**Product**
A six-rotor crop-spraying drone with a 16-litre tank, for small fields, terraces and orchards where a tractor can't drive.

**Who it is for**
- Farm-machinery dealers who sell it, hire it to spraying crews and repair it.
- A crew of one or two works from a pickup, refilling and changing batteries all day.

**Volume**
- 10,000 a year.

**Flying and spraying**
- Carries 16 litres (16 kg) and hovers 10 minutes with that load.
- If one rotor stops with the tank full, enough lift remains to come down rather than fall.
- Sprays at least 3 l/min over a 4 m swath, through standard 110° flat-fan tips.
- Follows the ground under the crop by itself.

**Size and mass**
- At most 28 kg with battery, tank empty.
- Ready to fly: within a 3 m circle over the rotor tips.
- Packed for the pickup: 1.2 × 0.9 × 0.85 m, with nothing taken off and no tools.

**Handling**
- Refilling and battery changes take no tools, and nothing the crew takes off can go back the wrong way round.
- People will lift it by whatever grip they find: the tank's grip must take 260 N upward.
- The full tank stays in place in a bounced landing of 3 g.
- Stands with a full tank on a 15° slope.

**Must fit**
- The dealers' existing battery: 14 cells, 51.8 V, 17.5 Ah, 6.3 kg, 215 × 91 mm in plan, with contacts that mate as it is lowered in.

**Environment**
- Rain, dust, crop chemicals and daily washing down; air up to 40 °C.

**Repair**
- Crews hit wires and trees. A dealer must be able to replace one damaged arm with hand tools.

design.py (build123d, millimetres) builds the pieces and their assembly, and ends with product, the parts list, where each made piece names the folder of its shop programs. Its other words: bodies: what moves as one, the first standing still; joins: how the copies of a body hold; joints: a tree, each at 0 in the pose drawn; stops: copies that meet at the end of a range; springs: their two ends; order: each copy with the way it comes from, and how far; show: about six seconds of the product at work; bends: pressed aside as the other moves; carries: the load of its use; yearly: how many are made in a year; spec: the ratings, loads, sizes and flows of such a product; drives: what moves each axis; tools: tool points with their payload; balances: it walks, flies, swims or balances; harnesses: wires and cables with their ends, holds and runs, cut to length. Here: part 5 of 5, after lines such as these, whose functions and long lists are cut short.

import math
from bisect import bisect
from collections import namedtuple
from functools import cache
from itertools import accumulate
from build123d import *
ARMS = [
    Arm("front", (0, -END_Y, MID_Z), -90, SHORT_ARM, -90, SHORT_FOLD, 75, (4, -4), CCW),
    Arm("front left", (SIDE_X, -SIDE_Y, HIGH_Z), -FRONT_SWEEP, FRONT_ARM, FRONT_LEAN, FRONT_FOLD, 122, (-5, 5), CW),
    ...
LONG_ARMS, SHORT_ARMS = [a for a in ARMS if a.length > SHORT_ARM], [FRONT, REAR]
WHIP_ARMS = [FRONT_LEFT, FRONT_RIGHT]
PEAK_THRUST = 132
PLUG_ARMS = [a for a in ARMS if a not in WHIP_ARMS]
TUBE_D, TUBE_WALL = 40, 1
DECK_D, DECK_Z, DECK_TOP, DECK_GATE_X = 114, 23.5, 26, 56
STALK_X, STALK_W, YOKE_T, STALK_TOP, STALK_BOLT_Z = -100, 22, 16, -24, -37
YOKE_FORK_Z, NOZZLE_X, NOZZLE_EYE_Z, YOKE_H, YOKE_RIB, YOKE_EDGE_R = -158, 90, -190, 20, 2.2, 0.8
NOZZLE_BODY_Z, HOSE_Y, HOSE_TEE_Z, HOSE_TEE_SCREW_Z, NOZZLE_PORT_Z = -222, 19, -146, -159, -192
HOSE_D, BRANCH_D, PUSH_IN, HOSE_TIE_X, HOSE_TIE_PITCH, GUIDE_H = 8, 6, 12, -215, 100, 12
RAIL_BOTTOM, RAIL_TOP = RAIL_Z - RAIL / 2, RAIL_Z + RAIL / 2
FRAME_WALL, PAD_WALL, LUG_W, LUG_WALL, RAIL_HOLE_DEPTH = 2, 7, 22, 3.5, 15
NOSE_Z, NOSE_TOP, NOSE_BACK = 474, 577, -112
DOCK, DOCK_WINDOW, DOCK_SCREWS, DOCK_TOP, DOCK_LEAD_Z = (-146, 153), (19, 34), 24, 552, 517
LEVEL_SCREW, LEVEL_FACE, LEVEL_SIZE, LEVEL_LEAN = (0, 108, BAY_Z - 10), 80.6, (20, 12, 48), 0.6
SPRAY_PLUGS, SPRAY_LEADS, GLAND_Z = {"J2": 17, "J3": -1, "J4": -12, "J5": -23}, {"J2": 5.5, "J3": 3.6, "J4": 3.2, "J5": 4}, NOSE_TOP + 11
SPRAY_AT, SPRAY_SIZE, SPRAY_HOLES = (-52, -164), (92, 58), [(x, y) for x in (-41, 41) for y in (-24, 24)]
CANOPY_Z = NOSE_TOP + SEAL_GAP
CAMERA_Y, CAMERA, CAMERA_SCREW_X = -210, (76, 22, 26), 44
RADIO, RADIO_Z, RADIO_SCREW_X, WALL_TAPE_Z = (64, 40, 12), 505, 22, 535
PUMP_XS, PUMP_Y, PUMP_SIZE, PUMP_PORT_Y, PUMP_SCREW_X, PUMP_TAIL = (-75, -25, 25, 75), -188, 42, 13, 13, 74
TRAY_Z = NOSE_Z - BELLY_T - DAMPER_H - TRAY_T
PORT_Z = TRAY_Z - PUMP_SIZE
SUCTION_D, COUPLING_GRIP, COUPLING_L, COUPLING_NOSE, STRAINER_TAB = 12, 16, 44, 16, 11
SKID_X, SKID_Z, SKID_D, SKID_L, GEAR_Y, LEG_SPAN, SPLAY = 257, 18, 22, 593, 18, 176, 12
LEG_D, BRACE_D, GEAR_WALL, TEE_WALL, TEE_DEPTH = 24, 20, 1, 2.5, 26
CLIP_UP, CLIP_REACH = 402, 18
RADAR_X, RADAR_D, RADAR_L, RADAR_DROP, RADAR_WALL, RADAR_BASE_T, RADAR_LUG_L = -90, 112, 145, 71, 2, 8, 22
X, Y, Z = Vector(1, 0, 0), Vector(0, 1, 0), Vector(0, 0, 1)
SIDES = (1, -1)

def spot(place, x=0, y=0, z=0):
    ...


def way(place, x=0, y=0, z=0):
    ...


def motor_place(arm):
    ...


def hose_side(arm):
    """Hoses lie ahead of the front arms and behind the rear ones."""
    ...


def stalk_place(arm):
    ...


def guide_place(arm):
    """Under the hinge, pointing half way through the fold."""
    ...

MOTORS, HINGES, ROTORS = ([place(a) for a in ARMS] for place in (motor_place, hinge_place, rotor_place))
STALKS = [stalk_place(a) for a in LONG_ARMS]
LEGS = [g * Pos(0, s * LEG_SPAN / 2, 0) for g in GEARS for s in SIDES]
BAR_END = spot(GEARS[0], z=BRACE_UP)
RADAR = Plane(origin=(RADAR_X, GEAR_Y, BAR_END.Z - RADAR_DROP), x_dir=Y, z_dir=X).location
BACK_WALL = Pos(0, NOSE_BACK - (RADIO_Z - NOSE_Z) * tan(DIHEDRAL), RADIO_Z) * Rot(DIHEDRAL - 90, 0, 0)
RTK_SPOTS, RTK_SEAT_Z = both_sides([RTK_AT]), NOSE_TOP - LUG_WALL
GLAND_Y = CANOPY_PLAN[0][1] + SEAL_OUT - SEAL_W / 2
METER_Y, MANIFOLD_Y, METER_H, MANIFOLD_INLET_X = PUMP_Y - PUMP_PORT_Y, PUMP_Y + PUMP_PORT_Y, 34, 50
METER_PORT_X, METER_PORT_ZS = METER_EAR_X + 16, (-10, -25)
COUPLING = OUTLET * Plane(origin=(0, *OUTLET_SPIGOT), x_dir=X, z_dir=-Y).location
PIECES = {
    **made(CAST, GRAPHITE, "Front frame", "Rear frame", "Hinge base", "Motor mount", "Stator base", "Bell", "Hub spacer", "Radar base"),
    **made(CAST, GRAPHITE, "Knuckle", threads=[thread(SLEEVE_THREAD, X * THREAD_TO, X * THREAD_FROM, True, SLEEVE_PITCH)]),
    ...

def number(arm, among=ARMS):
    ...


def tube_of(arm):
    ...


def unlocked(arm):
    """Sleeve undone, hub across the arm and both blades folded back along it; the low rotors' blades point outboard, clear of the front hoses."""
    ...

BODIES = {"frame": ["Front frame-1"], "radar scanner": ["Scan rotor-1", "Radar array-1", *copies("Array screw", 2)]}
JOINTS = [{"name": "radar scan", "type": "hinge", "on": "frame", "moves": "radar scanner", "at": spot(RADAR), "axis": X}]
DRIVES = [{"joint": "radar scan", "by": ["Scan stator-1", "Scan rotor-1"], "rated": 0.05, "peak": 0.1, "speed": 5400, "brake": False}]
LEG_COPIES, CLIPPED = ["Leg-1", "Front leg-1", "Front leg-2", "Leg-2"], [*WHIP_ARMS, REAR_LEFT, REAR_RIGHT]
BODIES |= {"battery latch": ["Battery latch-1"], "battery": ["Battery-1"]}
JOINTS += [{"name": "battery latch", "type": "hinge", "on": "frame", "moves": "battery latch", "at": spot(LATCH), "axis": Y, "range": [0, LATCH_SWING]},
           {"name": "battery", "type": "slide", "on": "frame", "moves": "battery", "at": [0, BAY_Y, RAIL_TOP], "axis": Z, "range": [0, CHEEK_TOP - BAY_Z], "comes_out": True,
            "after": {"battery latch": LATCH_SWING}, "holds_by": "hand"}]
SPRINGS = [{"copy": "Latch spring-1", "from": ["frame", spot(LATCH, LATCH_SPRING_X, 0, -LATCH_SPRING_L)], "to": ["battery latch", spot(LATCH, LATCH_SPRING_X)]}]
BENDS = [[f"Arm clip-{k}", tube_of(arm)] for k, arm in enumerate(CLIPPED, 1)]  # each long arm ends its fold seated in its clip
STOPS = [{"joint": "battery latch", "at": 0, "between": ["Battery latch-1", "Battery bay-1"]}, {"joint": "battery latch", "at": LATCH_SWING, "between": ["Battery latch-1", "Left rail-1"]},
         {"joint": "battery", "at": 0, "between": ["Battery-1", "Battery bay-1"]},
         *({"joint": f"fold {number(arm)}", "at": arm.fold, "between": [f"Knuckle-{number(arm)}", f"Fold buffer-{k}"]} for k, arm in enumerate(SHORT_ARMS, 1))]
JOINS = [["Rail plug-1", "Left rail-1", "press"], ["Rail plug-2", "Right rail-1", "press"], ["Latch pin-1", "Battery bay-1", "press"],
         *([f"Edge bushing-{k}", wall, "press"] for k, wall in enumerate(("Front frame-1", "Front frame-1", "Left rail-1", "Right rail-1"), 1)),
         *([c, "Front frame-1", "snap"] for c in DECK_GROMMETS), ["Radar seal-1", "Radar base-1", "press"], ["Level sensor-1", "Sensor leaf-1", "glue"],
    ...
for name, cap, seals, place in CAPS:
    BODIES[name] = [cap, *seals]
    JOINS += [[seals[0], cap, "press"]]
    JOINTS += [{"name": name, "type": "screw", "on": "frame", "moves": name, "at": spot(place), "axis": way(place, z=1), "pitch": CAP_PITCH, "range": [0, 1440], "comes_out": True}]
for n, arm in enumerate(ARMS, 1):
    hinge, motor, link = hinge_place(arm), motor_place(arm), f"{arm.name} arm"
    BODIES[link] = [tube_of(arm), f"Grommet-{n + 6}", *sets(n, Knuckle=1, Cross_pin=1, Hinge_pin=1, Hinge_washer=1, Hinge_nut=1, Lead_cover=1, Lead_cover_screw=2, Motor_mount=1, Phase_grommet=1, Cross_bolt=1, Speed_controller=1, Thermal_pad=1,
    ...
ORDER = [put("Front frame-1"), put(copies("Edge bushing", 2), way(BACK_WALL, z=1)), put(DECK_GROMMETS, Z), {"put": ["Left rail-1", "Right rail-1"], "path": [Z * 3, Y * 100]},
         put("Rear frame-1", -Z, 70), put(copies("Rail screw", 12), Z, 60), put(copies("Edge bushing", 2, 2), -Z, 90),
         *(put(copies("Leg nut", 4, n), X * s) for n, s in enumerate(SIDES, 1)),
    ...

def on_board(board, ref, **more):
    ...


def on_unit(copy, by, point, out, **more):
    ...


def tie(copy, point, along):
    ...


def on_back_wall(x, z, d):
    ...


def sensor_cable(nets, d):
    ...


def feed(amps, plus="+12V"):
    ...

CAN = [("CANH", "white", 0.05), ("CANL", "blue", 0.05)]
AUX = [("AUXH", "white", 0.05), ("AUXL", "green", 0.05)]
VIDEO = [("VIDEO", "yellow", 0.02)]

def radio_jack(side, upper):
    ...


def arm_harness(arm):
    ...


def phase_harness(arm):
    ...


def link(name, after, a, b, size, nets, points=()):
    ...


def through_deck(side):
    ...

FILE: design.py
def gland(ref):
    return {"by": "Canopy seal-1", "at": (SPRAY_AT[0] + SPRAY_PLUGS[ref], GLAND_Y, GLAND_Z), "along": Y}


def sensor_harness(name, after, ref, unit, holds, route, nets):
    """From the spray board down the back of the front frame; route lists the further holds, each after its points."""
    x, d, cuts = SPRAY_AT[0] + SPRAY_PLUGS[ref], SPRAY_LEADS[ref], iter(CUTS[name])
    return {"name": name, "after": after, "ends": {"board": on_board("Spray board-1", ref, keyed="colour ring"), "unit": unit}, "holds": {"gland": gland(ref), "wall": on_back_wall(x, WALL_TAPE_Z, d), **holds},
            "runs": [["board", next(cuts), "gland", next(cuts), "wall", *(item for leg in route for item in (next(cuts), *leg))]], "cables": sensor_cable(nets, d)}


def leg_tie(n, up, d):
    return tie(LEG_COPIES[n - 1], spot(LEGS[n - 1], -(LEG_D + d) / 2 - 0.3, 0, up), way(LEGS[n - 1], z=1))


def hose_harness(arm):
    k, motor, stalk, side, rear = number(arm, LONG_ARMS), motor_place(arm), stalk_place(arm), math.copysign(1, arm.motor[0]), arm.motor[1] > 0
    reach, cuts = TUBE_D / 2 + 4.4, iter(CUTS[f"Hose {k}"])
    stations = [(HOSE_TIE_X - (3 - j) * HOSE_TIE_PITCH, j * (28 if rear else 15)) for j in range(4)]
    holds = {f"t{j}": tie(tube_of(arm), spot(motor * Rot(hose_side(arm) * turn, 0, 0), x, 0, -reach), way(motor, 1)) for j, (x, turn) in enumerate(stations, 1)}
    ties = list(holds)
    if rear:
        legs = zip(("front leg", "rear leg"), (2, 1) if side > 0 else (3, 4))
        holds |= {name: {"by": f"Hose clip-{n}", "at": spot(LEGS[n - 1], -CLIP_REACH, 0, CLIP_UP), "along": Y} for name, n in legs}
        start = ["meter", next(cuts), (side * 155, -165, 398), "front leg", next(cuts), "rear leg", next(cuts), (side * 180, 195, 398), (side * 260, 238, 408)]
    else:
        holds["hinge"] = {"by": f"Hose guide-{number(arm, WHIP_ARMS)}", "at": spot(guide_place(arm)), "along": way(guide_place(arm), 1)}
        start = ["meter", next(cuts), (side * 160, -194, 450), "hinge", next(cuts)]
    tee = lambda x, z: spot(stalk, x, HOSE_Y, HOSE_TEE_Z + z)
    main = {"name": f"Hose {k}", "after": f"Stalk nut-{k}", "holds": holds,
            "ends": {"meter": on_unit("Flow meter-1", "fitting", (side * METER_PORT_X, METER_Y, PORT_Z + METER_PORT_ZS[rear]), X * side), "tee": on_unit(f"Hose tee-{k}", "fitting", tee(0, 18), way(stalk, z=1))},
            "runs": [[*start, ties[0], *(item for name in ties[1:] for item in (HOSE_TIE_PITCH + 2, name)), next(cuts), spot(motor, STALK_X - 32, hose_side(arm) * 24, -50), "tee"]],
            "cables": [{"kind": f"PU hose 8x5 {'black' if rear else 'white'}", "d": HOSE_D, "from": "meter", "to": "tee"}]}
    return [main, *({"name": f"Nozzle hose {k}{'ab'[s < 0]}", "after": f"Stalk nut-{k}",
                     "ends": {"tee": on_unit(f"Hose tee-{k}", "fitting", tee(s * 16, 0), way(stalk, s)),
                              "nozzle": on_unit(f"Nozzle holder-{2 * k - (s > 0)}", "fitting", spot(stalk, s * NOZZLE_X, HOSE_Y, NOZZLE_PORT_Z), way(stalk, z=1))},
                     "runs": [["tee", CUTS["Nozzle hose"][0], spot(stalk, s * (NOZZLE_X - 18), HOSE_Y, HOSE_TEE_Z - 8), "nozzle"]], "cables": [{"kind": "PU hose 6x4 black", "d": BRANCH_D, "from": "tee", "to": "nozzle"}]} for s in SIDES)]


# Free lengths of each harness, run by run
CUTS = {"Arm 1": [37, 435, 24, 42, 60, 28], "Arm 2": [37, 696, 105, 48, 75, 28, 90, 95], "Arm 3": [37, 683, 422, 48, 75, 28], "Arm 4": [37, 435, 556, 48, 75, 28], "Arm 5": [37, 683, 455, 48, 75, 28],
        "Arm 6": [37, 696, 105, 48, 75, 28, 90, 95], "Phase leads": [16], "Battery leads": [278, 79, 74], "Battery data": [360], "Flight link": [140], "Throttle link": [140], "Spray link": [125],
        "Radio link": [60], "Camera lead": [45], "RTK lead": [125], "Pump leads": [12, 67, 46, 80, 65, 100, 150], "Flow meter cable": [11.2, 65, 120, 85], "Level cable": [11.2, 65, 238, 165, 175],
        "Radar cable": [11.2, 65, 238, 127, 130, 112], "Suction hose": [224], "Hose 1": [155, 200, 180], "Hose 2": [155, 180, 300, 190], "Hose 3": [155, 180, 300, 190], "Hose 4": [155, 200, 180], "Nozzle hose": [100]}
PUMP_LEAD_Z = TRAY_Z - PUMP_SIZE / 2 - 1
HARNESSES = [
    *map(arm_harness, ARMS), *map(phase_harness, ARMS),
    {"name": "Battery leads", "after": "Socket screw-2",
     "ends": {"socket": on_unit("Battery socket-1", "lead", (DOCK[0], DOCK[1] - DOCK_WINDOW[1] / 2, DOCK_LEAD_Z), -Y, row=X, pitch=8),
              **{pole: on_board("Distribution board-1", ref, by="ring M5", out=-X) for pole, ref in (("plus", "J1"), ("minus", "J5"))}},
     "holds": {"fork": {"at": (-137, -138, 523), "along": Vector(0.3, -1, 0.3).normalized()}},
     "runs": [{"via": ["socket", CUTS["Battery leads"][0], (DOCK[0], 20, DOCK_LEAD_Z - 2), (-141, -112, DOCK_LEAD_Z + 2), "fork"], "cover": "braid"},
              ["fork", CUTS["Battery leads"][1], "plus"], ["fork", CUTS["Battery leads"][2], "minus"]],
     "wires": [["VBAT", "socket.1", "plus.1", "AWG6 red silicone", 90], ["GND", "socket.2", "minus.1", "AWG6 black silicone", 90]]},
    link("Battery data", "Socket screw-2", on_unit("Battery socket-1", "lead", (DOCK[0], DOCK[1] - DOCK_WINDOW[1] / 2, DOCK_LEAD_Z + 12), -Y, row=X, pitch=1.3),
         on_board("Distribution board-1", "J7"), "AWG26", AUX, [(DOCK[0], 20, DOCK_LEAD_Z + 12), (-134, -112, DOCK_LEAD_Z + 8), (-105, -165, 530)]),
    link("Flight link", "Deck screw-1", on_board("Distribution board-1", "J2"), on_board("Flight controller-1", "J1"), "AWG26", feed(0.5) + CAN + AUX + VIDEO + [("+12V_CAM", "orange", 0.35)], through_deck(1)),
    link("Throttle link", "Deck screw-1", on_board("Distribution board-1", "J6"), on_board("Flight controller-1", "J3"), "AWG26",
         [*((f"PWM{number(a)}", "orange", 0.01) for a in ARMS), ("GND", "black", 0.06)], through_deck(1)),
    link("Spray link", "Deck screw-1", on_board("Distribution board-1", "J3"), on_board("Spray board-1", "J1"), "AWG22", feed(2.3, "VPUMP") + AUX, through_deck(-1)),
    link("Radio link", "Radio screw-2", on_board("Distribution board-1", "J4"),
         on_unit("Radio unit-1", "JST GH 5", spot(BACK_WALL, 0, -8, -FRAME_WALL - RADIO[2]), way(BACK_WALL, z=-1), row=X), "AWG26", feed(0.5, "+12V_RADIO") + CAN + VIDEO),
    link("Camera lead", "Camera screw-2", on_board("Flight controller-1", "J2"), on_unit("Camera-1", "lead", (13, CAMERA_Y + CAMERA[1] / 2, CANOPY_Z + 23), Y, row=X, pitch=1.3),
         "AWG26", feed(0.35, "+12V_CAM") + VIDEO + [("LAMP", "green", 0.01)], [(13, -178, NOSE_TOP + 31)]),
    *({"name": f"RTK lead {n}", "after": "RTK nut-2", "ends": {"antenna": on_unit(f"RTK antenna-{n}", "lead", (x, y, NOSE_TOP - 9), -Z), "radio": radio_jack(s, True)},
       "runs": [["antenna", CUTS["RTK lead"][0], (s * 125, -134, 552), "radio"]], "cables": [{"kind": "coax", "d": 1.8, "from": "antenna", "to": "radio"}]} for n, s, (x, y) in zip((1, 2), SIDES, RTK_SPOTS)),

    {"name": "Pump leads", "after": "Belly screw-1",
     "ends": {"board": on_board("Spray board-1", "J2"), **{f"p{n}": on_unit(f"Pump-{n}", "lead", (x, PUMP_Y + PUMP_TAIL, PUMP_LEAD_Z), Y, row=X, pitch=2) for n, x in enumerate(PUMP_XS, 1)}},
     "holds": {"gland": gland("J2"), **{name: on_back_wall(SPRAY_AT[0] + SPRAY_PLUGS["J2"], z, SPRAY_LEADS["J2"]) for name, z in (("wall", WALL_TAPE_Z), ("low", 490))}},
     "runs": [["board", CUTS["Pump leads"][0], "gland"], {"via": ["gland", CUTS["Pump leads"][1], "wall", CUTS["Pump leads"][2], "low"], "cover": "shrink"}, *(["low", CUTS["Pump leads"][n + 2], f"p{n}"] for n in range(1, 5))],
     "wires": [wire for n in range(1, 5) for wire in (["VPUMP", f"board.{2 * n - 1}", f"p{n}.1", "AWG24 red", 0.5], [f"PUMP{n}", f"board.{2 * n}", f"p{n}.2", "AWG24 black", 0.5])]},
    sensor_harness("Flow meter cable", "Belly screw-1", "J3", on_unit("Flow meter-1", "lead", (-96, METER_Y + 13, PORT_Z - 10), Y), {"pump": {"by": "tape", "on": "Pump-1", "at": (PUMP_XS[0] - 19.6, -120, PUMP_LEAD_Z), "along": Z}},
                   [[(-56, -108, 490), (-88, -108, 464), "pump"], [(-96, -140, PORT_Z - 10), "unit"]], feed(0.1) + AUX),
    sensor_harness("Level cable", "Level screw-1", "J4", on_unit("Level sensor-1", "lead", (-LEVEL_SIZE[0] / 2, LEVEL_FACE + 8, LEVEL_SCREW[2] - 8), -X),
                   {"bay": {"by": "tape", "on": "Battery bay-1", "at": (-111, 116, 400), "along": Z}, "rail": {"by": "tape", "on": "Right rail-1", "at": (-128, 20, RAIL_BOTTOM - 2), "along": Y}},
                   [[(-85, -106, 478), (-128, -90, 466), (-128, -20, 468), "rail"], [(-122, 95, 470), "bay"], [(-113, 110, 345), (-80, 93, 338), "unit"]], feed(0.02) + [("LEVEL", "yellow", 0.01)]),
    sensor_harness("Radar cable", "Belly screw-1", "J5", on_unit("Scan stator-1", "lead", spot(RADAR, z=2), -X), {"high": leg_tie(3, 335, 4), "low": leg_tie(3, 210, 4),
                   "bar": tie("Crossbar-1", (RADAR_X - 65, GEAR_Y - BRACE_D / 2 - 2.3, BAR_END.Z), X)},
                   [[(-100, -106, 478), (-140, -92, 450), "high"], ["low"], [(-192, -30, 178), "bar"], [(-122, 12, 135), "unit"]], feed(1) + AUX),
    {"name": "Suction hose", "after": "@tank",
     "ends": {"tank": on_unit("Hose coupling-1", "fitting", spot(COUPLING, z=2 * COUPLING_L - COUPLING_GRIP - PUSH_IN), -Y), "manifold": on_unit("Manifold-1", "fitting", (MANIFOLD_INLET_X, MANIFOLD_Y, PORT_Z - 42 + PUSH_IN), -Z)},
     "runs": [["tank", CUTS["Suction hose"][0], (22, -152, 262), "manifold"]], "cables": [{"kind": "PU hose 12x9 white", "d": SUCTION_D, "from": "tank", "to": "manifold"}]},
    *(h for a in LONG_ARMS for h in hose_harness(a)),
]


def spin(turns):
    return {**{f"rotor {number(a)}": turns * 360 * a.hand for a in ARMS}, "radar scan": turns * 120}


product = {
    "name": "Six-rotor crop spraying drone, 16 litres",
    "yearly": 10000,
    "pieces": PIECES,
    "bodies": BODIES,
    "joins": JOINS,
    "joints": JOINTS,
    "stops": STOPS,
    "springs": SPRINGS,
    "bends": BENDS,
    "drives": DRIVES,
    "tools": [{"on": "Tank-1", "at": [0, 0, RAIL_BOTTOM], "payload_kg": 16}],
    "balances": True,
    "order": ORDER,
    "harnesses": HARNESSES,
    "carries": [{"on": ["Tank-1"], "newtons": 160}],
    "show": [{"move": {f"blade {n}{k}": -lag for n, a in enumerate(ARMS, 1) for k, lag in zip("ab", a.lags)} | spin(3), "seconds": 3, "steady": True},
             {"move": {name: value + spin(3).get(name, 0) for a in ARMS for name, value in unlocked(a).items()}, "seconds": 1},
             *({"move": {f"fold {number(a)}": a.fold for a in arms}, "seconds": 1} for arms in (PLUG_ARMS, WHIP_ARMS))],
    "spec": {"grams": 24800, "size": [None, None, 732], "volts": 51.8, "watts": 4600, "run_hours": 0.17,
             "loads": [*({"on": f"Motor mount-{n}", "newtons": PEAK_THRUST, "way": way(p, z=1), "at": spot(p, z=DECK_TOP)} for n, p in enumerate(MOTORS[:3], 1)),
                       {"on": "Tank handle-1", "newtons": 260, "way": Z}],  # the aircraft with its battery, lifted by the empty tank
             "flows": [{"of": "water", "bar": 3, "in": spot(STALKS[0], NOZZLE_X, HOSE_Y, NOZZLE_PORT_Z - 1), "out": spot(STALKS[0], NOZZLE_X, 0, NOZZLE_BODY_Z - 52.5), "bore": 0.9}]},
}
